We supply field automation to grain farms, and want a first series of driverless tractors to pull tillage tools and grain carts day and night.
Please design a cabless diesel-electric tractor on two rubber belts.

1. We will build 25 a year. Cost matters as for a middle-priced machine.
2. It travels between farms on a low trailer: at most 2,590 mm wide, 4.4 m long with its drawbar, and 3.3 m high. Mass is 11,340 kg with water and fuel tanks empty.
3. Electric power is 300 kW on a 650 V DC bus.
4. It pulls 70 kN steadily at 8 km/h, and travels at 11 km/h.
5. The hitch is ISO 6489-3 category 3, with a 38 mm pin. It holds 105 kN in line and 20 kN of tongue weight.
6. Mean ground pressure stays under 65 kPa with full tanks and full tongue weight. Ground clearance is at least 250 mm.
7. One filling of fuel lasts 14 hours at full power. It also carries at least 1,750 litres of water as ballast, taken on and let out at the tail.
8. The tail offers twelve hydraulic functions on 12.5 mm couplers to ISO 7241-A, with 200 litres a minute in all.
9. One failed engine must not strand it in the field.
10. Nobody is aboard. It must stop when a person comes near, when the radio link is lost, or when someone on the ground presses a stop. Without power it must hold itself and an unbraked 25 t cart on a 20 per cent slope.
11. It takes its position from our laser and radio beacons, on any heading.
12. It works in dust, mud and rain, and is hosed down. Belt stretch must be taken up, and the drives' brakes reached, without removing the belts.

# The design

**What the field asks of the belts**

Full tanks add about 3.1 t to a dry mass that I budget at 11.9 t. With 20 kN on the tongue, the belts carry 15.0 × 9.81 + 20 = 167 kN. Two belts 635 wide, with 2,240 between axles, give 2.84 m², so the mean pressure is 59 kPa.

The steady pull of 70 kN plus about 8 kN of rolling resistance is 78 kN, or 39 kN a belt.

**Choosing the layout**

| Choice | Taken | Set aside, and why |
|---|---|---|
| Power | two 150 kW diesel sets, back to back | one 300 kW set: a single fault strands the tractor |
| Belt drive | friction, tyres driven at both ends | one driven end: 39 × 0.464 = 18 kN m a wheel, against the 10 that motor and gears of this size give |
| Motors | inside the wheels | motors in the hull: they take the room of the tanks |
| Reducer | two planetary stages, 39:1 | one stage of 7.5:1: the motor would need about 1,200 N m |
| Position heads | two, 2,980 apart | one: the exhaust stack shadows about 6 degrees of the rear head's view |

Water lies in the middle of the hull, and equal fuel cells lie ahead of and behind it, so emptying them evenly keeps the balance.

**Four wheel drives**

Each wheel needs 78/4 × 0.464 = 9.0 kN m. The motor gives 275 N m, and 275 × 39 × 0.95 = 10.2 kN m. At 70 rpm the belt runs at 12.2 km/h.

The stages share ring teeth of 78, module 4. A sun of 12 drives three planets on a turning carrier. That carrier turns a sun of 18, which drives three idlers on a fixed carrier. The motor sits in a hollow axle case, and the hub runs round it on two tapered bearings of 276 bore. The life of gears and bearings has yet to be worked out.

At rest, belt and weight load each pair of tyres with about 64 kN, 355 mm from the drive's seat: 23 kN m. Full pull raises the rear pairs to about 82 kN. Pull and tongue also shift up to (70 × 0.55 + 20 × 2.11)/(2 × 2.24) = 18 kN onto each, which makes 89 kN, or 32 kN m. That is 45 kN a tyre, above the 40 kN they are ordered for at 15 km/h, so the tyre maker must confirm it for 8 km/h, or stronger tyres go in. I allow 35 kN m, to cover turning as well. Twelve M20 bolts on 264 then see 4 × 35/(12 × 0.264) = 44 kN at most, against about 137 kN of preload.

**Keeping the belts tight**

The upper rollers ride on a carrier that a 63 mm cylinder lifts at 48 bar, with 15 kN. About 5 kN of that carries rollers, carrier and belt. The belt leaves each outer roller at 9.6 degrees, so the other 10 kN holds 10/(2 sin 9.6°) = 30 kN of tension.

This follows the tyres' give. Stretch is taken up at the rear drives: each sits on a slide plate that a draw bolt moves 70 mm, worth 140 mm of belt. Six M20 bolts clamp it; at a friction of 0.15 they hold 123 kN, against about 89 kN at full pull. The drive's torque of 9 kN m loads them too, so the worst bolt must still be worked out.

In a long stop the stored pressure behind the cylinders falls, and with it the belts' grip on the braked tyres. A seat valve on each cylinder therefore shuts when the brakes close, and locks its oil in.

**Rollers and their beams**

Fourteen rollers use the same shaft, housing and wheels; only their tyres differ. If one side stands across a ridge on two rollers, each takes 42 kN. The beams bolt to two 150 × 200 × 8 tubes through the hull. With 42 kN at 342 mm from the hull's side, a tube sees 14.4 kN m, or 47 MPa.

**Hitch**

The drawbar is 100 × 50. At the end of its jaws, 235 mm ahead of the hitch pin, the tongue weight gives 4.7 kN m. A 40 mm tongue lying on the bar adds 105 × 0.045 = 4.7 kN m. Inside the jaws the moment falls, to about 6.6 kN m at the first pin hole. There 61 × 50 remains, and bending and pull make about 295 MPa, against a yield of about 650 for heat-treated 42CrMo4 of this thickness. Fatigue at the hole is still to be calculated.

**Pieces at 25 a year**

No piece can repay a large press tool, so plate and tube do most of the work.

| Pieces | Material | Process, and what it asks |
|---|---|---|
| Hull, deck, beams, body frame | S355 | laser- or flame-cut plate and sawn tube, welded; front drive seats and guide soles faced afterwards |
| Fuel cells | S235 | laser-cut and bent, welded |
| Body skins | DC01, 2 mm | laser-cut, edges rolled to a radius of 120, or 100 on the centre roof; only the ball corners need a die |
| Cabinets, doors | S235 | laser-cut, sides bent |
| Hubs, roller wheels | ductile iron | sand-cast, with draft in the wheels' dishes; seats machined |
| Axle cases, carriers, roller shafts | 42CrMo4 | turned; bearing seats of the axle cases ground |
| Suns, planets, idlers | 16MnCr5 | hobbed, case-hardened, ground |
| Ring gears | 42CrMo4 | turned, teeth cut on a gear shaper |
| Stack and dome | stainless 304 | sawn tube, spun dome |
| Sensor covers | ASA | vacuum formed, 3 degrees of draft |

Engines, alternators, motors, inverters, brakes, bearings, tyres, belts, coolers, pumps, valves and radars are bought.

**Power, oil and signals**

Each alternator feeds a rectifier, and both feed the 650 V bus. Four inverters supply the motors through 19 mm cables with glands and no plugs. The power ties between the side cabinets run in a steel duct on the water tank; two more ducts each carry one CAN bus and one stop channel. Battery ties let either engine's charger serve both sides.

Oil at 40 litres a minute a side cools inverters and motors; 15 kW warms it by about 13 K. Phase cables, sensor leads and hoses keep to separate planes inside the hull. The rear drives' lines have slack for the take-up.

**Stopping with nobody aboard**

Six radars, two radio receivers and ten stop buttons sit in one two-channel loop. Two buttons are at the tail, two at the nose, two on each flank and one in each cabinet, so that someone on any side can reach one. Those on the flanks sit in the body's skin, 1,500 above the ground: a boxed one would stand out 8 beyond the belts. Opening the loop removes motor torque and lets spring brakes close. Four brakes of 400 N m hold 4 × 400 × 39/0.464 = 134 kN at the belts. The slope asks (15 + 25) × 9.81 × 0.196 = 77 kN.

**Building and reaching it**

1. Weld and paint the hull; build each wheel drive on the bench.
2. Bolt the drives on from inside, then lower in the fuel cells and body frame, and slide in the generator sets from the ends.
3. Fit coolers, cabinets, pods and roof.
4. Bolt on the roller beams, then fit inner wheels, belt and outer wheels.
5. Fit valves and drawbar; set the belts at the slide plates.

Four belly hatches of 116 × 480 reach the drives' bolts, brakes and encoders with the belts on.

**Check against the brief**

| Need | Verdict |
|---|---|
| 25 a year, middle price | process choice suits it; not costed, which must be done before release |
| Size | met: 4,010 long, 2,990 high. Width missed: 2,590 as drawn, but the guide lugs let each belt stray 6 outward, to 2,602; the belts must stand closer or be narrower |
| 11,340 kg | missed: budget about 11.9 t, 5 per cent over, and the larger engines add to it; weigh the first. Will you take that? If not, about 560 kg and what they add must come out of hull and deck, and their strength be worked out anew |
| 300 kW, 650 V | voltage met; power missed by at least 6 per cent: the alternators are rated 2 × 150 kW, but engines of 2 × 151 kW leave about 283 kW after losses, before fans and chargers take their share; engines that give 151 × 300/283 = 160 kW each beside fan and charger must go in, with alternators to match, at some cost in mass |
| 70 kN at 8 km/h | met by torque: 4 × 10/0.464 = 86 kN, less 8; grip to be tested, and the rear tyres' load to be confirmed |
| 11 km/h | met: 12.2 |
| Hitch loads | 38 mm pin fitted, the standard's other sizes to be checked; the drawbar holds a single pull by calculation, fatigue open; jaws, pins and welds to be tested under proof load |
| Under 65 kPa; 250 clearance | met: 59 kPa, with 1.8 t in hand; 295 under the belly rails |
| 14 hours | met with these engines: about 1,350 litres at 79 litres an hour is 17 hours; the larger ones may burn 1,350/14 = 96 litres an hour at most, to be checked when they are chosen |
| 1,750 litres of water | met: about 1,950 below the overflow |
| Hydraulics | met: twelve valves with 12.5 mm ISO 7241-A couplers, 227 litres a minute |
| One engine out | met: either set feeds the whole bus; but with the front one stopped the brake resistor has neither coolant flow nor a turning radiator fan, and needs an electric pump and fan for driving downhill |
| Stops | missed behind the implement, which has no radar of its own; fitted elsewhere, radar range to be tested |
| Hold on the slope | met by brake torque; a valve at each ram locks its oil in when the brakes close; grip to be tested, also after a long stop |
| Position | two heads cover each other's shadow; to be tested |
| Dirt and washing | sealed cabinets and roller bearings; to be tested |
| Belt take-up, brake access | take-up is 140 mm, 1.9 per cent of the belt, whose maker must confirm its stretch; brake access met by the hatches |

Two weak spots stay open. At full pull the front tyres need a friction coefficient of about ln(30/10.5)/2.97 = 0.35, and wet mud between tyre and belt can let them slip; then the cylinders' pressure must rise, with tyres and drive mounts to suit. The hydraulic pump takes up to 75 kW from traction. That leaves about 208 of 283 kW, against 78 × 8/3.6 = 173 at the belts before drive losses, so the larger engines must be sized for both.

One more must go. The tail radar must be set to ignore the implement. That can hide a person, so the implement needs its own radar in the stop loop. How many each tool and cart needs, where they sit and how they plug in at the tail has to be worked out on those implements.

The model that follows has neither the larger engines, the brake resistor's electric pump and fan, nor the implement's radar. No mass is taken out of it, and its belts can still stray beyond 2,590. Next:

1. Cost the series, settle the mass with you and bring the belts within 2,590, before plate is cut.
2. Choose the engines, check their cooling and fuel use, and add the brake resistor's pump and fan.
3. Complete the stop loop with the implement's radar, then try the hold with a loaded cart on a muddy slope.
4. Work out the life of gears, bearings and drawbar, and the slide plates' worst bolt.

All four hold up its release.

design.py (build123d, millimetres) builds the pieces and their assembly, and ends with product, the parts list, where each made piece names the folder of its shop programs. Part 1 of 5:

FILE: design.py
"""A cabless diesel-electric tractor on two rubber belts. The nose points to -y, its left side to +x."""

import math
from functools import cache

from build123d import *


# ---------------------------------------------------------------- undercarriage
WIDTH, BELT_W = 2590, 635
TRACK_X, TRACK_Y = (WIDTH - BELT_W) / 2, 30  # middle of a belt
CARCASS, TREAD_H, TREAD_BARS = 30, 45, 44  # bars at a pitch of about 178
LUG_H, LUG_W, LUG_L = 60, 138, 95  # the guide lugs have 6 of play each way between the tyres
BELT_FLOOR = CARCASS + TREAD_H
TYRE_D, TYRE_W, TYRE_OFFSET = 928, 255, 187.5  # twin 255/70R22.5
WHEELBASE, AXLE_Z = 2240, BELT_FLOOR + TYRE_D / 2
LOWER_D, LOWER_PITCH, LOWER_Z = 300, 380, BELT_FLOOR + 150
UPPER_D, UPPER_PITCH, UPPER_Z = 350, 570, 925
LOWER_YS = [(k - 1.5) * LOWER_PITCH for k in range(4)]
UPPER_YS = [(k - 1) * UPPER_PITCH for k in range(3)]

# Roller, along its axis from the middle of the belt
HOUSING_D, HOUSING_END, HOUSING_BORE = 110, 135, 72
SHAFT_D, SHAFT_COLLAR, SHAFT_THREAD, SHAFT_END = 50, 58, 45, 216
RB_D, RB_W, RB_Z, ROLLER_SHIM = 80, 20, 103, 0.5  # tapered roller bearing 32010, packed with grease; the shims are picked to set it
SLEEVE_D, WHEEL_IN, WHEEL_OUT = 65, 140, 200
ROLLER_D, ROLLER_WALL, ROLLER_IN, ROLLER_OUT, BAND_T, BAND_LEAD = 260, 11, 85, 275, 5, 32
BOSS_D, WEB_Z, WEB_T = 124, 180, 14
KEY_W, KEY_H, KEY_L, KEY_SUNK = 14, 9, 45, 5.5  # DIN 6885 key for a shaft of 50
CAP_D, CAP_H, CAP_T, CAP_RIM, CAP_PCD = 82, 92, 1.5, 122, 106

# Roller beam and tensioner
BEAM_W, CHEEK_T, BEAM_LOW, BEAM_TOP, BEAM_LID, BEAM_END, BEAM_TOE, BEAM_KNEE = 110, 12, 150, 605, 10, 520, 650, 320
CROSS_W, CROSS_H, CROSS_WALL, CROSS_Y, CROSS_Z, CROSS_FLANGE_T, CROSS_BOLT_Y, CROSS_BOLT_ZS = 150, 200, 8, 330, 480, 15, 100, (-75, -25, 25, 75)
LIFT_LOW, LIFT_TOP, LIFT_END, SOLE_T, SOLE_L = 790, 1000, 650, 18, 140  # the upper rollers' carrier
GUIDE_Y, GUIDE_D, GUIDE_L, GUIDE_TUBE, GUIDE_TUBE_L, GUIDE_FLANGE, GUIDE_PCD, BUSH_D, BUSH_L = 380, 50, 400, 74, 200, 12, 92, 60, 50
RAM_D, RAM_BORE, RAM_ROD, RAM_L, RAM_FLANGE, RAM_HOLES, RAM_EYE_Z, PISTON_Z, PISTON_T = 76, 63, 40, 200, 20, (28, 58), 825, 475, 30
RAM_VALVE_X, RAM_VALVE_W, RAM_VALVE_H = 72, 120, 75  # the seat valve on the flange's inner side locks the oil in when the brakes close
GUIDE_ROD = GUIDE_D - 0.3  # ground under size, so that the two rods of a welded carrier don't bind
TENSION, RAM_BAR = (-55, 45), 48  # the ram keeps about 30 kN in the belt, and 32 kN on each tyre
RAM_FORCE = round(RAM_BAR / 10 * math.pi / 4 * RAM_BORE ** 2, -2)

# ---------------------------------------------------------------- wheel drive, along its axis from the drive pad
PAD_TOP, PAD_T, PAD_BORE, MOUNT_PCD, MOUNT_N = 800, 40, 231, 264, 12  # belt and load tilt a drive with up to 35 kN m
SPOT_D, SPOT_T = 306, 2  # the front pads' seats are faced and bored after welding
# Each rear drive sits on a slide plate. A draw bolt pulls it back to take up 140 of belt, and shims under its six clamp bolts set toe and camber
TAKE_UP, WINDOW_D, SLIDE_US, SLIDE_VS, SLIDE_SLOT = 70, 300, (-265, 270), (-180, 260), 23
CLAMP_US, CLAMP_VS, TOE_SHIM, TOE_SHIM_W, WASHER_T = (-160, 235), (-140, 140, 220), 2, 75, 3
CLAMP_WASHER = (21, 50, 6)  # DIN 6340, thick and hardened to bridge the slots
DRAW_U, DRAW_THREAD, FORK_T, FORK_W, FORK_H = 345, 30, 25, 100, 60
SHIELD_T, SHIELD_BACK, SHIELD_FLOOR, SHIELD_LIP, WINDING_ROOM = 16, -48, -4, 28, 216
CASE_D, CASE_END, CASE_NECK, STATOR_D = 296, 349, 220, 230
STACK_Z, STACK_L, WINDING_L, ROTOR_D, ROTOR_SEAT = 32, 280, 28, 155, 60
MB_BORE, MB_D, MB_W, MB_FLOAT, MB_Z, MB_SHOULDER = 50, 90, 20, 0.5, -28, 80  # ball bearing 6210; the inner one locates the rotor, the outer one floats
BORE_GROOVE, BORE_CLIP_T, SHAFT_GROOVE, SHAFT_CLIP_T, CLIP_PLAY = 93.5, 3, 47, 2, 0.15  # circlips DIN 472 90 and DIN 471 50
MOTOR_SEAL_D, MOTOR_SEAL_W, SEAL_LAND = 45, 10, (SHIELD_BACK - 6, MB_Z - 7)  # the land is hardened and plunge-ground to DIN 3760
HB_BORE, HB_D, HB_W, HB_Z, HUB_SHIM = 276.2, 352.4, 36.5, 75, 1  # tapered roller bearing L853049/L853010; the shim is picked to set the pair
HUB_START, HUB_END, HUB_D, HUB_CORE, HUB_FLANGE, HUB_FLANGE_T = 50, 370, 384, 340, 494, 28
SEAL_BORE, SEAL_D, SEAL_Z, TURNING_SEAL_BORE = 292, 360, HB_Z - 22, 328  # the face seal's turning half passes over the inner cone, as the hub goes on
DISC_T, WHEEL_PILOT, WHEEL_PCD, WHEEL_N = 12, 410, 456, 10
MODULE, SHIFT, BACKLASH = 4, 0.3, 0.2
RING_TEETH, SUN_TEETH, PLANET_TEETH, SECOND_SUN_TEETH, IDLER_TEETH = 78, 12, 33, 18, 30
PLANET_ORBIT, IDLER_ORBIT = MODULE * (SUN_TEETH + PLANET_TEETH) / 2, MODULE * (SECOND_SUN_TEETH + IDLER_TEETH) / 2
RATIO = (1 + RING_TEETH / SUN_TEETH) * (1 + RING_TEETH / SECOND_SUN_TEETH) - 1  # 39; with 5 per cent lost, 275 N m at the rotor give 10.2 kN m
RING_D, RING_L, RING_PCD, RING_N, SPIGOT_L = 408, 92, 382, 12, 6
BASE_T, BASE_PCD, BASE_ANGLES = 40, 248, [120 * k + 60 + s * a for k in range(3) for s in (-1, 1) for a in (14, 28, 42)]
# Three dowels in each joint carry the torque. Their holes are reamed through the pieces together, which are then marked as a set
BASE_DOWEL, BASE_DOWEL_L, BASE_DOWEL_SUNK = 16, 60, 21
RING_DOWEL, RING_DOWEL_L, RING_DOWEL_SUNK, RING_RELIEF = 12, 100, 17, 324  # two stand in each hole, shut in by the gear cover
THRUST_T, THRUST_PLAY, GEAR_GAP, SUN_WASHER = 1, 0.12, 1.25, (62, 90, 2)  # hardened washers lie on each side of a gear
IDLER_W, IDLER_PIN, IDLER_BORE, IDLER_PIN_TOP, IDLER_PIN_SUNK = 70, 55, 68, 45, 30
TOP_D, TOP_T, CB_BORE, CB_D, CB_W = 270, 22, 100, 125, 13  # ball bearing 61820
CARRIER_D, CARRIER_T, PLANET_W, PLANET_PIN, PLANET_SEAT, PLANET_BORE = 250, 22, 32, 35, 30, 45
QUILL_D, QUILL_HEX, QUILL_SOCKET, QUILL_GRIP, SPLINE_ROOT, PIN_FILLET = 34, 26.8, 27, 36, 0.6, 0.6
COVER_T, COVER_BORE, DOME_D, DOME_H, DOME_PCD, DRAIN_R = 16, 110, 200, 48, 176, 145
BRAKE_D, BRAKE_L, BRAKE_PCD, BRAKE_SEAT, ENCODER_D, ENCODER_L, ENCODER_SEAT, ENCODER_PCD = 136, 60, 116, 40, 66, 24, 30, 80
COLLAR_D, COLLAR_L = 42, 9  # the encoder's hub ends in a collar with a set screw
GLAND_R, GLAND_ANGLES, SENSOR_ANGLE = 90, (52, 90, 128), 215
FEED_R, FEED_HOLE, FEED_D, GALLERY_D, GALLERY_ZS, FEED_Z, DRAIN_Z = 128, 18, 10, 240, (108, 124), -98, -117  # oil comes in at the top, and leaves at the bottom
DRAIN_THREAD, DRAIN_BORE, DRAIN_BODY, DRAIN_HOSE = 26, 18, 36, 28  # M26 x 1.5, and a suction hose of bore 19
JET_D, RETURN_D, RETURN_PCD = 5, 18, 192  # one jet feeds the stator's gallery, one the hub and its gears; these drain back through the fixed carrier
OUTER_HB_Z = CASE_END - HUB_SHIM - HB_W
IDLER_Z = CASE_END + BASE_T + GEAR_GAP
TOP_Z = IDLER_Z + IDLER_W + GEAR_GAP
CARRIER_Z = TOP_Z + TOP_T + 3
PLANET_Z = CARRIER_Z + CARRIER_T + GEAR_GAP
COVER_Z = HUB_END + 2 * RING_L
SHAFT_TOP, SHAFT_TAIL = CASE_END - SPIGOT_L + MB_W, SHIELD_BACK - BRAKE_L - ENCODER_L - COLLAR_L - 2

# ---------------------------------------------------------------- hull and deck
HULL_X, HULL_Y, BELLY, SIDE_T, FLOOR_T, END_T = 635, 1730, 345, 10, 8, 8
PAD_X = HULL_X - SIDE_T
SEAT_X = PAD_X - SPOT_T
TWIN_Z = TRACK_X - SEAT_X  # where the two wheel discs meet, along the drive's axis
POST, POST_WALL, RAIL_W, RAIL_H, RAIL_Y, KEEL_YS = 100, 5, 100, 50, 1550, (-1500, -450, 450, 1500)
HATCH_X, HATCH_Y, HATCH, HATCH_LAP, HATCH_T = 452, 1160, (116, 480), 24, 4  # hand holes in the belly, under the drives' bolts, brakes and encoders
TANK_Y, BULKHEAD_T, TANK_TOP = 880, 6, 1300  # 2,000 litres of water
MANHOLE_Y, MANHOLE, MANHOLE_LAP, MANHOLE_T, MANHOLE_GASKET, MANHOLE_GAP = 690, (440, 280), 35, 6, 3, 2.4  # the tank is lined and cleaned through them
WATER_AT, WATER_D, OVERFLOW_AT, OVERFLOW_D, OVERFLOW_TOP, PIPE_T = (-370, 377), 33.7, (300, -120), 42.4, 1285, 3.2
HOSE_Y, HOSE_Z, RAM_LEAD_Z, HOSE_DUCT, DUCT_Y, DUCT_Z = 80, BEAM_TOP + 10, BEAM_TOP + 60, (80, 50, 6), 140, 1370  # dry ways for the tensioners' hoses and leads, and for the cables between the cabinets
CELL_W, CELL_L, CELL_H, CELL_T, CELL_Y, CELL_FOOT, CELL_BOLTS = 930, 820, 958, 4, 1297, 15, (270, 330)  # 680 litres of fuel each
CELL_WAIST, CELL_STEP, CELL_CHAMFER, STAY_D, STAY_Z = 780, 272, 70, 12, 440  # drawn in below, to leave an arm's room beside the drives
NECK_X, NECK_Y, NECK_Z, NECK_TOP, NECK_END, NECK_D, NECK_BEND, VENT_X = 400, 1850, 1430, 1600, 1600, 54, 60, 45  # both cells are filled at the tail
FILL_Z, FILL_RUN, BRACKET_T, BRACKET_W, BRACKET_SCREW = 1419, 120, 5, 130, (35, 1195)
RIM_LOW, DECK_Z, DECK_T, RIM_W, RIM_WALL, SILL_W, OUTRIGGER_YS = 1230, 1330, 8, 50, 4, 100, (-920, 0, 920)
DECK = DECK_Z + DECK_T
JAW_Z, JAW_T, JAW_END, BAR_T, BAR_W, BAR_PINS, HITCH_Y, BAR_END = 455, 20, 1905, 50, 100, (1780, 1855), 2140, 2200
WEAR_T, BAR_PLAY = 4, 0.5  # the bar is milled to its thickness, and the jaws are welded over a gauge that leaves it this play under the wear plate
JAW_GAP, JAW_WEB_T, JAW_WEB_ENDS = BAR_T + WEAR_T + BAR_PLAY, 10, ((60, 1895), (600, 1756))  # jaws and webs make a box between the rear posts
HITCH_PIN, HITCH_HOLE, STRAP_T, STRAP_GAP, STRAP_BOLTS = 38, 41, 30, 90, (1948, 1998)  # ISO 6489-3 category 3
HANDLE_D, HANDLE_L, HANDLE_Z, STEM_D, CLIP_SEAT, CLIP_WIRE, CLIP_HOLE = 16, 120, 62, 28, 25, 4, 4.5
VALVE_Z, VALVE_HOLES, STOP_AT, STOP_HOLES, FLANK_AT = 980, (330, 70), (440, 1130), 48, (490, 1500)  # on the flanks a boxed button would stand out beyond the belts
RECEIVER_AT, RECEIVER, RECEIVER_SCREW = (1098, -1645), (80, 80, 77), 52  # the radio stop hangs behind the rim, where only its aerial shows

# ---------------------------------------------------------------- body
BODY_X, BODY_Y, ROOF, EDGE_R, SKIN, SKIRT = 1215, 1770, 2515, 120, 2, 1332
POD_X, COLUMN_Y, HOOD_Y, HOOD_Z, HOOD_SEAM = 645, 425, 1730, 2478, 1560
CORNER = Vector(BODY_X - EDGE_R, BODY_Y - EDGE_R, ROOF - EDGE_R)
RIM_R = EDGE_R - 5
SLOT_H, SLOT_PITCH, SLOT_Z, END_SLOTS, END_SLOT_X, SIDE_SLOTS, SIDE_SLOT_YS = 60, 86, 1400, 10, 525, 11, (575, 1260)
LAMP_X, LAMP_Z, MARKER_Z, LAMP_W, LAMP_H, LAMP_R = 945, 2130, 1471, 154, 94, 20
WALL_T, PORTAL_Y, PORTAL_Z, WALL_SCREW_YS, FOOT_T, FOOT_W = 3, 500, 2310, (760, 1380), 8, 95
POD_SCREWS = [(1138, 520), (1138, 1050), (1138, 1550), (900, 1693)]
TUBE, TUBE_WALL, ROOF_WALL, BEARER_W, BEARER_H, BEARER_T, BEARER_BOLT_X = 50, 3, 6, 100, 50, 8, 700
BEARER_YS, END_POST_Y, END_POST_TOP, ROOF_RAIL_Y = (620, 1330, HOOD_Y - SKIN - BEARER_W / 2), 1685, 2340, HOOD_Y - EDGE_R
INNER_BEARER_Y, INNER_BEARER_L, TIE_X, ROOF_STRIP_Y = 270, 1300, 450, 1422
RAIL_X, RAIL_Z = POD_X - TUBE / 2, HOOD_Z - SKIN - TUBE / 2
COVER_SCREW_YS, PANEL_SCREW_Y, PANEL_SCREW_XS, PANEL_SCREW_Z, CENTRE_SCREW_Y = (480, 940, 1300), 1585, (-450, 0, 450), 1365, 210
CENTRE_X, CENTRE_R, HOOP_T = 1190, 100, 8
DISC_Y, DISC_D, DISC_LOW, DISC_TOP, DISC_WALL, DISC_DRAFT = 1490, 520, 2645, 2760, 3, 3
STALK_D, STALK_TOP, STALK_FLANGE, STALK_FLANGE_T, STALK_PCD, HEAD_D, HEAD_H, HEAD_PCD, BASE_PLATE_T = 54, 2605, 124, 8, 96, 90, 55, 66, 8
AERIALS, DISC_SCREWS = [(70 * k, 180) for k in range(-2, 3)], [(-120, -40), (120, -40)]
STACK_Y, STACK_D, STACK_WALL, STACK_JOINT, STACK_TOP, STACK_FLANGE, STACK_FLANGE_T, STACK_PCD = 280, 127, 2, 2720, 2885, 200, 6, 170
RAIN_D, RAIN_LOW, RAIN_H, RAIN_T = 450, 2895, 95, 1.5

# ---------------------------------------------------------------- side cabinets
CAB_BACK, CAB_FRONT, CAB_Y, CAB_TOP, CAB_T, CAB_PLATE = 661, 1206, 420, 2325, 3, 8
CAB_LOW = DECK + CAB_PLATE
CAB_MID, CAB_H = (CAB_LOW + CAB_TOP) / 2, CAB_TOP - CAB_LOW
CAB_SCREW_XS, CAB_SCREW_Y, BACK_SCREW_Y, BACK_SCREW_ZS, STILE, BACK_LIP = (780, 1120), 300, 398, (-420, 0, 420), 62, 42
DOOR_W, DOOR_LOW, HINGE_Y, HINGE_X, HINGE_Z, HINGE_SCREW, LOCK_Y, LOCK_Z = 385, 1232, 387, 1222, 380, (404, 20), 65, 1678
DOOR_X, DOOR_GAP, RIB_W, RIB_T, SEAL_W, SEAL_H, SEAL_RAIL = BODY_X - CAB_T, 6, 20, 4, 12, 8.5, (12, 20)  # the shut doors squeeze their seals by 2.5
CATCH_X, CATCH_Z, CATCH_W, CATCH_T, LOCK_FLATS = 1188, LOCK_Z - 70, 40, 4, 20
PANEL_X, PANEL_T, PANEL_Y, PANEL_ZS, PANEL_SCREWS = 1080, 4, 355, (1720, 2304), (340, (1760, 2130))
SCREEN_Z, VESA, BUTTON_AT, COMPUTER_Z, COMPUTER_PITCH, LEAD_Z = 1900, 100, (298, 1900), 2240, 120, 2115
BOX_W, BOX_L, BOX_H, BOX_WALL, LEDGE_Z, BOX_SCREWS, BOX_GLAND_Z, LID_T = 100, 120, 36, 10, 12, (44, 54), 24, 3
GASKET_T, GASKET_STEP, GASKET_W = 2, 1.6, 4  # the lid seats on the case, and squeezes the gasket by a fifth
BOARD_W, BOARD_L, BOARD_T, BOARD_HOLES = 76, 96, 1.6, (32, 43)
PLUGS, PLUG_Y, PLUG_PITCH, PLUG_H = ((-29, 4), (-13.5, 8), (14, 6)), 32, 2.5, 7  # keyed JST XH headers for supply, inputs and buses: first pin, number of pins
INVERTER, INVERTER_AT = (260, 380, 170), (175, 1790)  # wide, high, deep; y, z
BUS_BOX, BUS_BOX_Z, RECTIFIER, RECTIFIER_Z, RELAY_BOX, RELAY_BOX_Z = (600, 90, 150), 2085, (520, 110, 150), 2245, (200, 110, 50), 1850
PHASE_GLANDS, ALTERNATOR_GLAND_YS, TIE_Y, FEED_Y, SIGNAL_GLAND, TRUNK_GLAND = ((95, 1420), (175, 1470), (255, 1520)), (100, 160, 220), 26, 265, (325, 1555), (0, 1740)
COOLANT_GLANDS, STUD_Y, STUD_Z, CABINET_STUD_X, BACK_STUD, BREATHER = ((-290, 1455), (-345, 1405)), 330, 1500, 1130, (330, 1430), (-200, 1356)

# ---------------------------------------------------------------- generator sets and what stands in the pods
CRANK_Z, FAN_Z, BELL_Y, MOUNT_X, MOUNT_H, TURBO, SILENCER_Z, TAIL_D, TAIL_WALL, TAIL_TOP = 1680, 1830, 580, 280, 70, (300, 2050), 2100, 102, 2, 2560
BELLOWS_Y, BELLOWS_Z, BELLOWS_FLANGE, BELLOWS_PCD = 110, 2170, 150, 124
SAE_PILOT, SAE_PCD = 409.6, 428.6  # SAE J617 number 3 housing
FEET_Z, TERMINAL_TOP = DECK + BEARER_T + MOUNT_H, 1950
RADIATOR_LOW, RADIATOR_FACE, RADIATOR_ZS, COOLER_X, CHARGE_X, COOLER_Y, COOLER_SCREWS = 1475, 1720, (1550, 2100), 1055, 995, sum(SIDE_SLOT_YS) / 2, (30, 395)
END_RADAR, SIDE_RADAR_X, RADAR_SCREW, RADAR_Z = (200, 1695), 1185, 55, SLOT_Z + SLOT_H / 2  # each looks out through the lowest slot of its grille
GUARD_ZS, GUARD_SCREW_Z, RADAR_WINDOW, NECK_WINDOW = (DECK + BEARER_H + 3, RADIATOR_LOW + 25), RADIATOR_LOW + 12, 110, (98, 64)  # a guard shuts that slot's way to the fan
PACK_AT, PACK_SCREWS, BATTERY_AT, BATTERY_SCREW = (925, 1500), (150, 154), (840, -1000), 260
RESERVOIR, PACK_INVERTER_TOP = (370, 1100), 1760  # wide, high
TAIL_WAY_X, VALVE_HOSE_ZS, VALVE_LEAD_Z, STOP_LEAD_Z, RECEIVER_WAY = 490, (930, 1020), 1078, 1200, (800, -1693)  # where hoses and leads pass tail plate, nose plate and deck

# ---------------------------------------------------------------- fits and threads
PRESS, SLIP, TIGHT, BIG_TIGHT, PILOT = 0.04, 0.05, 0.06, 0.09, 0.2  # on the diameter: pins, sleeves, needle bearings' seats, large seats, large spigots
JOURNAL, SNUG, CUP_TIGHT, WELD_GAP = 0.01, 0.02, 0.03, 0.4  # k5 under a bearing's turning ring; M7 and N7 round its standing one; round a pipe that is welded in
PITCH = {3: 0.5, 4: 0.7, 5: 0.8, 6: 1, 8: 1.25, 10: 1.5, 12: 1.75, 16: 2, 20: 2.5}
AXLE_SEAT, CUP_SEAT, RING_SPIGOT, ROLLER_SEAT, ROLLER_BORE = HB_BORE + BIG_TIGHT, HB_D - BIG_TIGHT, HB_D - PILOT, RB_D - CUP_TIGHT, SHAFT_D + 2 * SLIP
IDLER_RACE, PLANET_RACE = IDLER_PIN - PRESS, PLANET_PIN - PRESS  # the needle bearings close a little in their gears
VALVE_HOSE_HOLE, HOSE_HOLE, VENT_HOLE, LEAD_HOLE = 52, 36, 28, 16  # for grommets
PANEL_HOLE = 7.5  # leaves a panel room to be lined up on its M6 screws
EDGE_BREAK, COVERED_HOLE = 0.3, 18  # cut edges that a hand meets are broken; holes under this size are covered by a screw
CLEAR = {3: 3.4, 4: 4.5, 5: 5.5, 6: 6.6, 8: 9, 10: 11, 12: 13.5, 16: 17.5, 20: 22}
CAP_HEAD = {3: 5.5, 4: 7, 5: 8.5, 6: 10, 8: 13, 10: 16, 12: 18, 16: 24, 20: 30}
HEX_HEAD = {6: (10, 4), 8: (13, 5.3), 10: (16, 6.4), 12: (18, 7.5), 16: (24, 10), 20: (30, 12.5)}
BUTTON_HEAD = {5: (9.5, 2.75), 6: (10.5, 3.3), 8: (14, 4.4)}
X, Y, Z = Vector(1, 0, 0), Vector(0, 1, 0), Vector(0, 0, 1)
CUT, FOOT = Mode.SUBTRACT, (Align.CENTER, Align.CENTER, Align.MIN)


# ---------------------------------------------------------------- features that many pieces share
def around(pcd, angles, z=0):
    """Points on a pitch circle: at these angles, or so many evenly spaced."""
    angles = [360 * (k + 0.5) / angles for k in range(angles)] if isinstance(angles, int) else angles
    return [(pcd / 2 * math.cos(math.radians(a)), pcd / 2 * math.sin(math.radians(a)), z) for a in angles]


def grid(xs, ys, zs=(0,)):
    return [(x, y, z) for x in xs for y in ys for z in zs]


def both(size, middle=0):
    return (middle - size, middle + size)


def facing(points, way=Z):
    return [Plane(point, z_dir=way).location for point in points]


def outline(points, plane=Plane.XY):
    """A sketch through corners (u, v); a third number rounds that corner, or chamfers it if it is negative."""
    with BuildSketch(plane) as sketch:
        Polygon(*[p[:2] for p in points], align=None)
        for u, v, size in (p for p in points if len(p) == 3):
            corner = sketch.vertices().sort_by_distance((u, v, 0))[0]
            fillet(corner, size) if size > 0 else chamfer(corner, -size)
    return sketch.sketch


def strip(points, t):
    """The corners of a bent section: these, and back along a line t to their left."""
    ways = [(Vector(*b[:2]) - Vector(*a[:2])).normalized() for a, b in zip(points, points[1:])]
    other = []
    for point, before, after in zip(points, [ways[0], *ways], [*ways, ways[-1]]):
        moved = Vector(*point[:2]) + Z.cross(before + after) * (t / (1 + before.dot(after)))
        other.append((moved.X, moved.Y, *[r - math.copysign(t, before.cross(after).Z) for r in point[2:]]))
    return [*points, *reversed(other)]


def plate(points, plane, start, end, mode=Mode.ADD):
    """An outline on one of the main planes, extruded from start to end along the third axis."""
    way = Vector(*map(abs, plane.z_dir))
    extrude(outline(points, Plane(way * start, plane.x_dir, plane.z_dir)), end - start, way, mode=mode)


def box_tube(w, h, wall, length):
    """Hollow section along z, about its middle; the sawn ends are broken by hand, inside and out."""
    block(both(w / 2), both(h / 2), both(length / 2), 2 * wall)
    block(both(w / 2 - wall), both(h / 2 - wall), both(length / 2), wall, mode=CUT)
    low, *_, high = edges().group_by(Axis.Z)
    chamfer(low + high, EDGE_BREAK)


def turned(points, mode=Mode.ADD):
    """A body of revolution about z, from corners (diameter, z)."""
    revolve(outline([(p[0] / 2, *p[1:]) for p in points], Plane.XZ), Axis.Z, mode=mode)


def block(xs, ys, zs, radius=0, along=Axis.Z, mode=Mode.ADD):
    """A box between these limits, with the four edges along one axis rounded."""
    low, size = [min(s) for s in (xs, ys, zs)], [max(s) - min(s) for s in (xs, ys, zs)]
    box = Solid.make_box(*size, Plane(tuple(low)))
    add(box.fillet(radius, box.edges().filter_by(along)) if radius else box, mode=mode)


def rods(d, points, way, length, mode=Mode.ADD):
    with Locations(*facing(points, way)):
        Cylinder(d / 2, length, align=FOOT, mode=mode)


def holes(d, points, way, depth):
    rods(d, points, way, depth, CUT)


def lead_in(d, points, way):
    """A chamfer of 1 at the mouth of each bore."""
    with Locations(*facing(points, way)):
        Cone(d / 2 + 1, d / 2 - 1, 2, align=FOOT, mode=CUT)


def break_edges(sheet, t, size, but=lambda edge: False):
    """Chamfers the outline and the openings of a sheet or plate, on both sides. With a size of 0 it stays as it is cut."""
    sides = [face for face in sheet.faces() if all(abs(edge.length - t) > 0.01 for edge in face.edges())]
    rims = [edge for face in sides for edge in face.edges()]
    if size:
        chamfer([edge for edge in rims if rims.count(edge) == 1 and not (but(edge) or edge.is_closed and edge.length < math.pi * COVERED_HOLE)], size)


def tapped(d, points, way, depth):
    """Blind threads, with the tap drill three pitches deeper."""
    holes(d, points, way, depth)
    holes(round(d - PITCH[d] + 0.001, 1), points, way, depth + 3 * PITCH[d])


def reamed(d, points, way, depth):
    """Blind dowel holes; the drill goes a little deeper than the reamer."""
    holes(d, points, way, depth)
    holes(round(d - 0.3, 1), points, way, depth + 0.5)


def slots(width, points, travel, start, end):
    """Round-ended slots that run from these points along x, cut from one z to the other."""
    with BuildSketch(Plane.XY.offset(start)) as sketch:
        with Locations(*[(x + travel / 2, y) for x, y, _ in points]):
            SlotCenterToCenter(abs(travel), width)
    extrude(sketch.sketch, end - start, Z, mode=CUT)


def hexagon(flats, z, height, mode=Mode.ADD):
    with BuildSketch(Plane.XY.offset(z)) as sketch:
        RegularPolygon(flats / 2, 6, major_radius=False)
    extrude(sketch.sketch, height, mode=mode)


def key_seat(width, length, z, floor, mode=CUT):
    """A round-ended key, or its seat, on the +x side of a shaft."""
    with BuildSketch(Plane.YZ.offset(floor)) as sketch:
        with Locations((0, z)):
            SlotOverall(length, width, rotation=90)
    extrude(sketch.sketch, 2 * width, mode=mode)


def gear_outline(teeth, shift, play, tip=1.0, root=1.25, z=0, hobbed=True):
    """Involute teeth of 20 degrees with one tooth on +x; play thins each tooth, tip and root are in modules."""
    alpha, pitch_r, step = math.radians(20), MODULE * teeth / 2, 2 * math.pi / teeth
    base_r, tip_r, root_r = pitch_r * math.cos(alpha), pitch_r + MODULE * (tip + shift), pitch_r - MODULE * (root - shift)
    involute = lambda r: math.sqrt(max(r / base_r, 1) ** 2 - 1) - math.acos(min(base_r / r, 1))
    thick = (MODULE * (math.pi / 2 + 2 * shift * math.tan(alpha)) - play) / (2 * pitch_r)
    corner, reach = MODULE * (math.pi / 4 - root * math.tan(alpha)) + play / 2, hobbed * (pitch_r - root_r) / math.tan(alpha)
    rounding = lambda s: 0.4 * math.exp((root_r - math.hypot(root_r, s)) / 0.8) / root_r  # the hob's tip is rounded
    fillet_curve = [(math.hypot(root_r, s), step / 2 - (corner - s) / pitch_r - math.atan(s / root_r) + rounding(s)) for s in (reach * k / 4 for k in range(4 * hobbed))]
    form_r = math.hypot(root_r, reach)
    flank = fillet_curve + [(r, thick + involute(pitch_r) - involute(r)) for r in (form_r + (tip_r - form_r) * k / 6 for k in range(7))]
    at = lambda r, angle: Vector(r * math.cos(angle), r * math.sin(angle), z)
    arcs = lambda points: [Edge.make_three_point_arc(*points[k:k + 3]) for k in range(0, len(points) - 1, 2)]
    edges = []
    for a in (k * step for k in range(teeth)):
        rise, fall = [at(r, a - half) for r, half in flank], [at(r, a + half) for r, half in reversed(flank)]
        edges += arcs([*rise, at(tip_r, a), *fall, at(root_r, a + step / 2), at(root_r, a + step - flank[0][1])])
    return Face(Wire(edges))


# ---------------------------------------------------------------- standard parts
@cache
def make_screw(standard):
    """ISO 4762 cap screw, ISO 4017 hexagon bolt, ISO 7380 button head or ISO 4026 set screw, from its designation."""
    norm, size = standard.split(" M")
    d, length = map(int, size.split("x"))
    with BuildPart() as screw:
        if norm == "ISO4017":
            hexagon(HEX_HEAD[d][0], 0, HEX_HEAD[d][1])
        elif norm == "ISO4762":
            Cylinder(CAP_HEAD[d] / 2, d, align=FOOT)
            hexagon(0.8 * d, 0.5 * d, d, CUT)
        elif norm == "ISO7380":
            across, high = BUTTON_HEAD[d]
            turned([(0, 0), (across, 0), (across, 0.2 * high), (0.8 * across, 0.7 * high), (0.8 * d, high), (0, high)])
            hexagon(0.6 * d, 0.4 * high, d, CUT)
        rods(d, [(0, 0, 0)], -Z, length)
        if norm == "ISO4026":
            hexagon(d / 2, -d / 2, d / 2, CUT)
    return screw.part


@cache
def make_ring(bore, outside, width):
    """A plain ring: a needle bearing, a bush, a shim or a length of pipe."""
    with BuildPart() as ring:
        Cylinder(outside / 2, width, align=FOOT)
        Cylinder(bore / 2, width, align=FOOT, mode=CUT)
    return ring.part


def make_dowel(d, length):
    """Ground m6, a light drive fit in a reamed hole."""
    with BuildPart() as dowel:
        turned([(0, 0), (d + JOURNAL, 0, -d / 10), (d + JOURNAL, length, -d / 10), (0, length)])
    return dowel.part


def make_circlip(bore, outside, t):
    """As it sits in its groove, at its mean width; the lugs are left off."""
    with BuildPart() as clip:
        add(make_ring(bore, outside, t))
        block(both(bore / 12), (0, outside), (0, t), mode=CUT)
    return clip.part


def make_race(bore, outside, width, outer=False, tapered=False):
    """One ring of a bearing; the balls or rollers are drawn with the inner one. A taper widens toward +z."""
    middle, step, seat = (bore + outside) / 2 + 0.1 * outer, (outside - bore) / 7, outside if outer else bore
    track = [(middle - step, 0), (middle + step, width)] if tapered else [(middle, 0), (middle, 0.3 * width), (middle + step, width / 2), (middle, 0.7 * width), (middle, width)]
    with BuildPart() as race:
        turned([(seat, 0), *track, (seat, width)])
    return race.part


def make_o_ring(bore, cord):
    with BuildPart() as ring:
        with BuildSketch(Plane.XZ) as section:
            with Locations(((bore + cord) / 2, 0)):
                RegularPolygon(cord / 2, 12)  # the round cord
        revolve(section.sketch, Axis.Z)
    return ring.part


def make_lip_seal(shaft, bore, width):
    """Free size: the lip is smaller than its shaft, the rubber case larger than its bore."""
    with BuildPart() as seal:
        turned([(shaft - 0.8, 0), (bore + 0.3, 0), (bore + 0.3, width), (shaft + 4, width), (shaft + 4, 3), (shaft - 0.8, 1)])
    return seal.part


def make_screw_plug():
    with BuildPart() as plug:
        turned([(0, -16), (16, -16), (16, 0), (25, 0), (25, 4), (0, 4)])
        hexagon(17, 4, 8)
    return plug.part


def make_earth_stud():
    with BuildPart() as stud:
        turned([(0, 0), (12, 0), (12, 3), (6, 3), (6, 14), (0, 14)])
        hexagon(10, 3, 6)
    return stud.part


def make_key(width, height, length):
    with BuildPart() as key:
        with BuildSketch(Plane.YZ):
            SlotOverall(length, width, rotation=90)
        extrude(amount=height)
    return key.part


def make_gland(thread, bore, flats, height, length=8):
    """Cable gland or hose fitting; its thread points to -z."""
    with BuildPart() as gland:
        hexagon(flats, 0, 4)
        turned([(bore, -length), (thread, -length), (thread, 6), (1.1 * flats, 6), (1.1 * flats, height, -3), (bore, height)])
        holes(bore, [(0, 0, 0)], Z, height)
    return gland.part


def make_grommet(hole, wall, bore):
    """Pushed into a wall that stands on z = 0, until its lip springs out behind."""
    with BuildPart() as grommet:
        turned([(bore, -2), (hole, -2), (hole + 1.6, 0), (hole, 0), (hole, wall), (hole + 6, wall), (hole + 6, wall + 2), (bore, wall + 2)])
    return grommet.part


def make_nut(d):
    """ISO 7040 nut with a nylon insert."""
    flats, height, top = {8: (13, 6.8, 9.2), 20: (30, 18, 24)}[d]
    with BuildPart() as nut:
        hexagon(flats, 0, height)
        Cylinder(0.47 * flats, top, align=FOOT)
        holes(d, [(0, 0, 0)], Z, top)
    return nut.part


CLINCH_HOLE = {5: 6.4, 6: 8.7}


def make_clinch_nut(d):
    across, high = {5: (8.7, 2), 6: (11, 4)}[d]
    with BuildPart() as nut:
        turned([(d, -0.9), (CLINCH_HOLE[d], -0.9), (CLINCH_HOLE[d], 0), (across, 0), (across, high), (d, high)])
    return nut.part


# ---------------------------------------------------------------- wheel drive
SHIELD_SCREWS = (0, 180)  # between the mounting bolts
OIL_HOLES = around(200, (40, 80, 160, 200, 280, 320))
FEED_PORT, DRAIN_PORT, SENSOR_PORT = [(0, FEED_R, SHIELD_T)], [(0, -GLAND_R, SHIELD_BACK)], around(2 * GLAND_R, [SENSOR_ANGLE], SHIELD_BACK)
SUN_PHASE = 180 / SECOND_SUN_TEETH  # a gap faces each idler
BASE_DOWELS, RING_DOWELS, RETURN_HOLES = around(BASE_PCD, 3), around(RING_PCD, (0, 120, 240)), around(RETURN_PCD, 3, -SPIGOT_L)
JET_MOUTH, CLAMP_BOLTS = [(0, AXLE_SEAT / 2, sum(GALLERY_ZS) / 2)], grid(CLAMP_US, CLAMP_VS)
DRAW_SLOT = (SLIDE_US[1] - DRAW_THREAD - SLIDE_SLOT / 2, 0, 0)  # the draw bolt's tip runs into it


def pad_plate(axle):
    """Welded to floor, bulkhead, post and side; both faces are alike, so that it serves left and right."""
    end = math.copysign(1, axle)
    block((end * TANK_Y - axle, end * (HULL_Y - POST) - axle), (BELLY + FLOOR_T - AXLE_Z, PAD_TOP - AXLE_Z), (-PAD_T, 0))


def drive_seat(top, low):
    """The pilot bore, the bolt holes and the way for the oil feed."""
    holes(PAD_BORE, [(0, 0, top)], -Z, top - low)
    lead_in(PAD_BORE, [(0, 0, top)], -Z)
    lead_in(PAD_BORE, [(0, 0, low)], Z)
    holes(CLEAR[20], around(MOUNT_PCD, MOUNT_N, top), -Z, top - low)
    holes(FEED_HOLE, [(0, FEED_R, top)], -Z, top - low)


def make_front_drive_pad():
    with BuildPart() as pad:
        pad_plate(TRACK_Y - WHEELBASE / 2)
        holes(SPOT_D, [(0, 0, -SPOT_T), (0, 0, -PAD_T)], Z, SPOT_T)
        drive_seat(-SPOT_T, SPOT_T - PAD_T)
    return pad.part


def make_rear_drive_pad():
    with BuildPart() as pad:
        pad_plate(TRACK_Y + WHEELBASE / 2)
        slots(WINDOW_D, [(0, 0, 0)], TAKE_UP, -PAD_T, 0)
        holes(20, CLAMP_BOLTS, -Z, PAD_T)
    return pad.part


def make_slide_plate():
    with BuildPart() as slide:
        block(SLIDE_US, SLIDE_VS, (-PAD_T, 0), 15)
        drive_seat(0, -PAD_T)
        slots(SLIDE_SLOT, [*CLAMP_BOLTS, DRAW_SLOT], -TAKE_UP, -PAD_T, 0)
        holes(20, [(SLIDE_US[1], 0, -PAD_T / 2)], -X, DRAW_THREAD + SLIDE_SLOT / 2)
    return slide.part


def make_drive_spacer():
    """It reaches through the pad's window, from slide plate to drive."""
    with BuildPart() as spacer:
        turned([(0, 0), (CASE_D, 0, -1), (CASE_D, -PAD_T, -1), (0, -PAD_T)])
        drive_seat(0, -PAD_T)
    return spacer.part


def make_draw_fork():
    """It stands on y = 0; the draw bolt drops into it as the slide plate is put on."""
    bolt = TOE_SHIM + PAD_T / 2
    with BuildPart() as fork:
        plate([(-FORK_W / 2, 0), (FORK_W / 2, 0), (FORK_W / 2, FORK_H, -20), (-FORK_W / 2, FORK_H, -20)], Plane.XY, -FORK_T / 2, FORK_T / 2)
        block(both(CLEAR[20] / 2), (bolt, FORK_H), both(FORK_T), mode=CUT)
        holes(CLEAR[20], [(0, bolt, -FORK_T)], Z, 2 * FORK_T)
    return fork.part


def make_toe_shim():
    with BuildPart() as shim:
        block(both(TOE_SHIM_W / 2), both(TOE_SHIM_W / 2), (0, TOE_SHIM), 5)
        slots(21, [(0, 0, 0)], TOE_SHIM_W, 0, TOE_SHIM)
    return shim.part


def make_axle_case():
    """The hollow spindle: the stator sits inside it, and the hub's bearings run on it."""
    stack_end = STACK_Z + STACK_L
    with BuildPart() as case:
        turned([(STATOR_D, SHIELD_T, -1), (CASE_D, SHIELD_T, -1), (CASE_D, SEAL_Z), (SEAL_BORE, SEAL_Z), (SEAL_BORE, HB_Z, -1), (AXLE_SEAT, HB_Z), (AXLE_SEAT, CASE_END, -1),
                (CASE_NECK, CASE_END, -1), (CASE_NECK, stack_end), (STATOR_D, stack_end)])
        holes(GALLERY_D, [(0, 0, GALLERY_ZS[0])], Z, GALLERY_ZS[1] - GALLERY_ZS[0])
        holes(14, FEED_PORT, Z, 14)  # M14 x 1.5
        holes(12.5, FEED_PORT, Z, 18.5)
        holes(FEED_D, FEED_PORT, Z, GALLERY_ZS[1] - SHIELD_T)
        holes(JET_D, JET_MOUTH, -Y, (AXLE_SEAT - STATOR_D) / 2)
        tapped(20, around(MOUNT_PCD, MOUNT_N, SHIELD_T), Z, 36)
        tapped(8, around(MOUNT_PCD, SHIELD_SCREWS, SHIELD_T), Z, 17)
        tapped(12, around(BASE_PCD, BASE_ANGLES, CASE_END), -Z, 26)
        reamed(BASE_DOWEL, [(x, y, CASE_END) for x, y, _ in BASE_DOWELS], -Z, BASE_DOWEL_SUNK)
    return case.part


def make_end_shield():
    """Closes the motor, pilots the drive in its pad, and carries brake, glands and the oil drain. Bearing, circlips and seal go in from outside."""
    pilot, spigot, groove = PAD_BORE - PILOT, STATOR_D - SLIP, MB_Z - BORE_CLIP_T - CLIP_PLAY
    with BuildPart() as shield:
        turned([(MB_D, SHIELD_BACK, -1), (pilot, SHIELD_BACK, -1), (pilot, 0), (CASE_D, 0, -1), (CASE_D, SHIELD_T, -1), (spigot, SHIELD_T),
                (spigot, 19), (STATOR_D - 4.8, 19), (STATOR_D - 4.8, 23), (spigot, 23), (spigot, SHIELD_LIP, -1), (WINDING_ROOM, SHIELD_LIP),
                (WINDING_ROOM, SHIELD_FLOOR), (MB_SHOULDER, SHIELD_FLOOR, -0.5), (MB_SHOULDER, MB_Z + MB_W), (MB_D, MB_Z + MB_W),
                (MB_D, MB_Z), (BORE_GROOVE, MB_Z), (BORE_GROOVE, groove), (MB_D, groove)])
        holes(CLEAR[20], around(MOUNT_PCD, MOUNT_N), Z, SHIELD_T)
        holes(CLEAR[8], around(MOUNT_PCD, SHIELD_SCREWS), Z, SHIELD_T)
        holes(15, around(MOUNT_PCD, SHIELD_SCREWS), Z, 9)
        holes(32, around(2 * GLAND_R, GLAND_ANGLES, SHIELD_BACK), Z, SHIELD_FLOOR - SHIELD_BACK)  # M32 x 1.5
        holes(DRAIN_THREAD, DRAIN_PORT, Z, SHIELD_FLOOR - SHIELD_BACK)
        holes(16, SENSOR_PORT, Z, SHIELD_FLOOR - SHIELD_BACK)  # M16 x 1.5
        holes(FEED_HOLE, FEED_PORT, -Z, SHIELD_T)
        tapped(8, around(BRAKE_PCD, 4, SHIELD_BACK), Z, 17)
    return shield.part


def make_stator():
    """Frameless four-pole stator with its end windings; oil runs along the grooves in its back."""
    with BuildPart() as stator:
        turned([(170, STACK_Z - WINDING_L), (210, STACK_Z - WINDING_L, -6), (210, STACK_Z), (STATOR_D + BIG_TIGHT, STACK_Z), (STATOR_D + BIG_TIGHT, STACK_Z + STACK_L), (210, STACK_Z + STACK_L),
                (210, STACK_Z + STACK_L + WINDING_L, -6), (170, STACK_Z + STACK_L + WINDING_L), (ROTOR_D + 1.2, STACK_Z + STACK_L), (ROTOR_D + 1.2, STACK_Z)])
        holes(19, around(STATOR_D, 8, STACK_Z), Z, STACK_L)
    return stator.part


def make_rotor():
    """Cage rotor with its end rings, shrunk on the shaft and keyed."""
    low, high = STACK_Z, STACK_Z + STACK_L
    with BuildPart() as rotor:
        turned([(ROTOR_SEAT, low), (110, low), (110, low - 18), (150, low - 18), (150, low), (ROTOR_D, low), (ROTOR_D, high), (150, high), (150, high + 18), (110, high + 18), (110, high), (ROTOR_SEAT, high)])
        block((0, ROTOR_SEAT / 2 + 4.4), both(9), (low, high), mode=CUT)
    return rotor.part


ROTOR_KEY_Z, BRAKE_KEY_Z = STACK_Z + STACK_L / 2, SHIELD_BACK - BRAKE_L / 2


def make_rotor_shaft():
    collar, journal, brake_end, groove = STACK_Z + STACK_L, MB_BORE + JOURNAL, SHIELD_BACK - BRAKE_L, MB_Z - SHAFT_CLIP_T - CLIP_PLAY
    with BuildPart() as shaft:
        turned([(0, SHAFT_TAIL), (ENCODER_SEAT - SLIP, SHAFT_TAIL, -1), (ENCODER_SEAT - SLIP, brake_end), (BRAKE_SEAT, brake_end, -1), (BRAKE_SEAT, SEAL_LAND[0]), (MOTOR_SEAL_D, SEAL_LAND[0], -1),
                (MOTOR_SEAL_D, SEAL_LAND[1]), (journal, SEAL_LAND[1], -1), (journal, groove), (SHAFT_GROOVE, groove), (SHAFT_GROOVE, MB_Z), (journal, MB_Z),
                (journal, MB_Z + MB_W), (ROTOR_SEAT + PRESS, MB_Z + MB_W, -1), (ROTOR_SEAT + PRESS, collar),
                (68, collar), (68, collar + 12, -1), (60, collar + 12), (60, SHAFT_TOP - MB_W), (journal, SHAFT_TOP - MB_W), (journal, SHAFT_TOP, -1), (0, SHAFT_TOP)])
        hexagon(QUILL_SOCKET, SHAFT_TOP - QUILL_GRIP, QUILL_GRIP, CUT)
        holes(QUILL_SOCKET - 0.5, [(0, 0, SHAFT_TOP)], -Z, QUILL_GRIP + 6)  # chip room under the hexagon
        key_seat(18, 100, ROTOR_KEY_Z, ROTOR_SEAT / 2 - 7)
        key_seat(12, 45, BRAKE_KEY_Z, BRAKE_SEAT / 2 - 5)
    return shaft.part


def make_brake_housing():
    with BuildPart() as housing:
        turned([(50, 0), (BRAKE_D, 0), (BRAKE_D, -BRAKE_L, -3), (50, -BRAKE_L), (50, 5.5 - BRAKE_L), (101, 5.5 - BRAKE_L), (101, -5.5), (50, -5.5)])
        holes(CLEAR[8], around(BRAKE_PCD, 4), -Z, BRAKE_L)
        holes(4, around(ENCODER_PCD, (0, 180), -BRAKE_L), Z, 5)
    return housing.part


def make_brake_discs():
    """Hub and disc pack."""
    with BuildPart() as discs:
        turned([(BRAKE_SEAT, -6), (100, -6), (100, 6 - BRAKE_L), (BRAKE_SEAT, 6 - BRAKE_L)])
        block((0, BRAKE_SEAT / 2 + 3.3), both(6), (0, -BRAKE_L), mode=CUT)
    return discs.part


def make_encoder_body():
    with BuildPart() as body:
        turned([(34, 0), (ENCODER_PCD + 12, 0), (ENCODER_PCD + 12, -4), (ENCODER_D, -4), (ENCODER_D, -ENCODER_L, -2), (34, -ENCODER_L), (34, 3 - ENCODER_L), (50.2, 3 - ENCODER_L), (50.2, -3), (34, -3)])
        holes(CLEAR[4], around(ENCODER_PCD, (0, 180)), -Z, 4)
    return body.part


SET_SCREW = [(COLLAR_D / 2, 0, -ENCODER_L - (COLLAR_L + 1) / 2)]


def make_encoder_hub():
    end = -ENCODER_L - COLLAR_L
    with BuildPart() as hub:
        turned([(ENCODER_SEAT, -3.1), (50, -3.1), (50, 3.1 - ENCODER_L), (33.5, 3.1 - ENCODER_L), (33.5, -ENCODER_L - 1), (COLLAR_D, -ENCODER_L - 1), (COLLAR_D, end), (ENCODER_SEAT, end)])
        holes(4, SET_SCREW, -X, COLLAR_D / 2)
    return hub.part


def make_drain_banjo():
    top = SHIELD_BACK - DRAIN_Z + DRAIN_HOSE / 2 + 2
    with BuildPart() as banjo:
        turned([(DRAIN_BORE, -12), (DRAIN_THREAD, -12), (DRAIN_THREAD, 0), (DRAIN_BODY, 0), (DRAIN_BODY, top, -2), (0, top), (0, top - 4), (DRAIN_BORE, top - 4)])
        hexagon(27, top, 8)
    return banjo.part


def make_feed_banjo():
    """Its long shank passes slide plate, spacer and shield, and seals on the axle case."""
    neck, top = SHIELD_T + 2 * PAD_T + 2, SHIELD_T - FEED_Z + 10
    with BuildPart() as banjo:
        turned([(9, -12), (14, -12), (14, 0), (FEED_HOLE - 1, 0), (FEED_HOLE - 1, neck), (24, neck), (24, top, -2), (0, top), (0, top - 4), (9, top - 4)])
        hexagon(19, top, 8)
    return banjo.part


def make_hub():
    """Ductile iron drum, parted at its wheel flange."""
    face = TWIN_Z - DISC_T
    back = face - HUB_FLANGE_T
    with BuildPart() as hub:
        turned([(SEAL_D, HUB_START, -1), (HUB_D, HUB_START), (HUB_D + 12, back, 10), (HUB_FLANGE - 2, back), (HUB_FLANGE, face), (WHEEL_PILOT - 0.1, face),
                (WHEEL_PILOT - 0.1, HUB_END, -1), (HB_D + 8, HUB_END), (HB_D + 8, HUB_END - 2.3), (CUP_SEAT, HUB_END - 2.3, -1), (CUP_SEAT, OUTER_HB_Z), (HUB_CORE, OUTER_HB_Z),
                (HUB_CORE, HB_Z + HB_W), (CUP_SEAT, HB_Z + HB_W), (CUP_SEAT, HB_Z - 2, -1), (SEAL_D, HB_Z - 2)])
        holes(20, around(WHEEL_PCD, WHEEL_N, face), -Z, HUB_FLANGE_T)
        tapped(12, around(RING_PCD, RING_N, HUB_END), -Z, 26)
        reamed(RING_DOWEL, [(x, y, HUB_END) for x, y, _ in RING_DOWELS], -Z, RING_DOWEL_SUNK)
    return hub.part


def make_fixed_carrier():
    """Screwed on the axle case's end: it clamps the hub bearings, and holds the idler pins and the rotor's outer bearing."""
    floor, recess, sunk = MB_W - SPIGOT_L + MB_FLOAT, SUN_WASHER[1] + PILOT, BASE_T + THRUST_T - SUN_WASHER[2]
    with BuildPart() as carrier:
        turned([(MB_D, -SPIGOT_L, -1), (CASE_NECK - PILOT, -SPIGOT_L, -1), (CASE_NECK - PILOT, 0), (CASE_D, 0, -1), (CASE_D, BASE_T, -1), (recess, BASE_T), (recess, sunk), (60, sunk),
                (60, floor + 2), (78, floor + 2), (78, floor), (MB_D, floor)])
        holes(IDLER_PIN, around(2 * IDLER_ORBIT, (0, 120, 240), BASE_T), -Z, IDLER_PIN_SUNK)
        lead_in(IDLER_PIN, around(2 * IDLER_ORBIT, (0, 120, 240), BASE_T), -Z)
        holes(8, around(2 * IDLER_ORBIT, (0, 120, 240), BASE_T), -Z, BASE_T + SPIGOT_L)  # vents, and a way to drive the pins out
        holes(CLEAR[12], around(BASE_PCD, BASE_ANGLES), Z, BASE_T)
        holes(20, around(BASE_PCD, BASE_ANGLES, BASE_T), -Z, 13)
        holes(RETURN_D, RETURN_HOLES, Z, BASE_T + SPIGOT_L)
        holes(BASE_DOWEL, BASE_DOWELS, Z, BASE_T)
    return carrier.part


IDLER_SHOULDER = IDLER_PIN_SUNK + IDLER_W + 2 * GEAR_GAP


def make_idler_pin():
    shoulder = IDLER_SHOULDER
    with BuildPart() as pin:
        turned([(0, 0), (IDLER_PIN + TIGHT, 0, -1), (IDLER_PIN + TIGHT, IDLER_PIN_SUNK), (IDLER_RACE, IDLER_PIN_SUNK), (IDLER_RACE, shoulder, -1),
                (IDLER_PIN_TOP + PRESS, shoulder, PIN_FILLET), (IDLER_PIN_TOP + PRESS, shoulder + TOP_T, -1), (0, shoulder + TOP_T)])
    return pin.part

def make_carrier_plate():
    """Ties the idler pins, and carries the bearing of the planet carrier."""
    with BuildPart() as plate:
        turned([(CB_D - 8, 0), (TOP_D, 0, -1), (TOP_D, TOP_T, -1), (CB_D - SNUG, TOP_T, -1), (CB_D - SNUG, TOP_T - CB_W), (CB_D - 8, TOP_T - CB_W)])
        holes(IDLER_PIN_TOP, around(2 * IDLER_ORBIT, (0, 120, 240)), Z, TOP_T)
        lead_in(IDLER_PIN_TOP, around(2 * IDLER_ORBIT, (0, 120, 240)), Z)
        holes(8, OIL_HOLES, Z, TOP_T)
    return plate.part


def spline_outline(z=0):
    """The second sun's teeth are its spline as well."""
    return gear_outline(SECOND_SUN_TEETH, SHIFT, 0, 1.05, SPLINE_ROOT, z, hobbed=False).rotate(Axis.Z, SUN_PHASE)


def make_planet_carrier():
    nose = -3 - CB_W
    with BuildPart() as carrier:
        turned([(0, nose), (CB_BORE + JOURNAL, nose, -1), (CB_BORE + JOURNAL, -3), (CB_BORE + 8, -3), (CB_BORE + 8, 0), (CARRIER_D, 0, -1), (CARRIER_D, CARRIER_T, -1), (0, CARRIER_T)])
        extrude(spline_outline(nose), CARRIER_T - nose, Z, mode=CUT)
        holes(PLANET_SEAT, around(2 * PLANET_ORBIT, (0, 120, 240)), Z, CARRIER_T)
        lead_in(PLANET_SEAT, around(2 * PLANET_ORBIT, (0, 120, 240), CARRIER_T), -Z)
        holes(8, OIL_HOLES, Z, CARRIER_T)
    return carrier.part


def make_planet_pin():
    neck = CARRIER_T + PLANET_W + 2 * GEAR_GAP
    with BuildPart() as pin:
        turned([(0, 0), (PLANET_SEAT + PRESS, 0, -1), (PLANET_SEAT + PRESS, CARRIER_T, PIN_FILLET), (PLANET_RACE, CARRIER_T, -0.5), (PLANET_RACE, neck, PIN_FILLET),
                (52, neck), (52, neck + 4, -1), (0, neck + 4)])
    return pin.part


def spur_gear(teeth, shift, width, bore):
    with BuildPart() as gear:
        extrude(gear_outline(teeth, shift, BACKLASH), width, Z)
        holes(bore, [(0, 0, 0)], Z, width)
        chamfer([e for e in gear.edges().filter_by(GeomType.CIRCLE) if abs(e.radius - bore / 2) < 0.01], 1)
    return gear.part


def make_planet():
    return spur_gear(PLANET_TEETH, -SHIFT, PLANET_W, PLANET_BORE - TIGHT)


def make_idler():
    return spur_gear(IDLER_TEETH, -SHIFT, IDLER_W, IDLER_BORE - TIGHT)


def make_second_sun():
    return spur_gear(SECOND_SUN_TEETH, SHIFT, CARRIER_Z + CARRIER_T - IDLER_Z, QUILL_D + 4)


def make_sun_quill():
    """The first sun, cut on the quill that plugs into the rotor shaft."""
    foot, round_from = SHAFT_TOP - QUILL_GRIP - PLANET_Z + 2, SHAFT_TOP - PLANET_Z + 0.5
    with BuildPart() as quill:
        extrude(gear_outline(SUN_TEETH, SHIFT, BACKLASH), PLANET_W, Z)
        rods(QUILL_D, [(0, 0, 0)], -Z, -round_from)
        hexagon(QUILL_HEX, foot, round_from - foot)
    return quill.part


def ring_outline(z=0):
    return gear_outline(RING_TEETH, -SHIFT, -BACKLASH, 1.25, 0.8, z, hobbed=False)


def make_ring_gear():
    """Two of these are stacked, spigot in recess, with an O-ring in the step between them. The spigot has no teeth, so that each gear runs in one ring."""
    with BuildPart() as ring:
        turned([(0, -SPIGOT_L + 0.5), (RING_SPIGOT, -SPIGOT_L + 0.5, -1), (RING_SPIGOT, 0), (RING_D, 0), (RING_D, RING_L), (HB_D + 8, RING_L), (HB_D + 8, RING_L - 2.3),
                (HB_D, RING_L - 2.3), (HB_D, RING_L - SPIGOT_L), (0, RING_L - SPIGOT_L)])
        extrude(ring_outline(-SPIGOT_L), RING_L, Z, mode=CUT)
        holes(CLEAR[12], around(RING_PCD, RING_N), Z, RING_L)
        holes(RING_RELIEF, [(0, 0, 0)], -Z, SPIGOT_L)
        holes(RING_DOWEL, RING_DOWELS, Z, RING_L)
    return ring.part


def make_gear_cover():
    with BuildPart() as cover:
        turned([(COVER_BORE, -SPIGOT_L + 0.5), (RING_SPIGOT, -SPIGOT_L + 0.5, -1), (RING_SPIGOT, 0), (RING_D, 0), (RING_D, COVER_T), (COVER_BORE, COVER_T, -1)])
        holes(CLEAR[12], around(RING_PCD, RING_N), Z, COVER_T)
        tapped(8, around(DOME_PCD, 6, COVER_T), -Z, 13)
        holes(16, [(DRAIN_R, 0, COVER_T)], -Z, COVER_T + SPIGOT_L)  # M16, to drain the gears
    return cover.part


def make_drive_cap():
    """The domed cap amid the wheel: its hardened nose is the sun's thrust face, and the oil is filled through it."""
    spigot, nose = COVER_BORE - PILOT, PLANET_Z + PLANET_W + 0.5 - COVER_Z - COVER_T
    with BuildPart() as cap:
        turned([(14, nose), (50, nose, -1), (50, -14), (spigot, -14, -1), (spigot, -9), (COVER_BORE - 4.8, -9), (COVER_BORE - 4.8, -5), (spigot, -5), (spigot, 0),
                (DOME_D, 0), (DOME_D, 12, -1), (150, 12), (140, DOME_H, 25), (16, DOME_H), (16, DOME_H - 22), (14, DOME_H - 22)])
        holes(CLEAR[8], around(DOME_PCD, 6), Z, 12)
        holes(8, around(DOME_PCD, (0, 180)), Z, 12)  # two of its screws jack it off here
    return cap.part


def make_wheel():
    """Disc wheel with a 22.5 x 7.50 drop-centre rim, 15 degree bead seats; the wheel maker welds in a flat disc to order."""
    lo, hi = TYRE_OFFSET - 95, TYRE_OFFSET + 95
    with BuildPart() as wheel:
        turned([(WHEEL_PILOT + 0.2, 0), (516, 0, -3), (546, lo + 12), (566, lo - 14), (597, lo - 14), (597, lo - 6), (571.5, lo), (553, lo + 34), (540, lo + 48), (512, lo + 62), (512, hi - 62),
                (540, hi - 48), (553, hi - 34), (571.5, hi), (597, hi + 6), (597, hi + 14), (584, hi + 14), (560, hi + 3), (541, hi - 32), (530, hi - 44), (500, hi - 58), (500, lo + 58),
                (526, lo + 40), (526, lo + 12), (500, DISC_T), (WHEEL_PILOT + 0.2, DISC_T)])
        holes(CLEAR[20], around(WHEEL_PCD, WHEEL_N), Z, DISC_T)
    return wheel.part
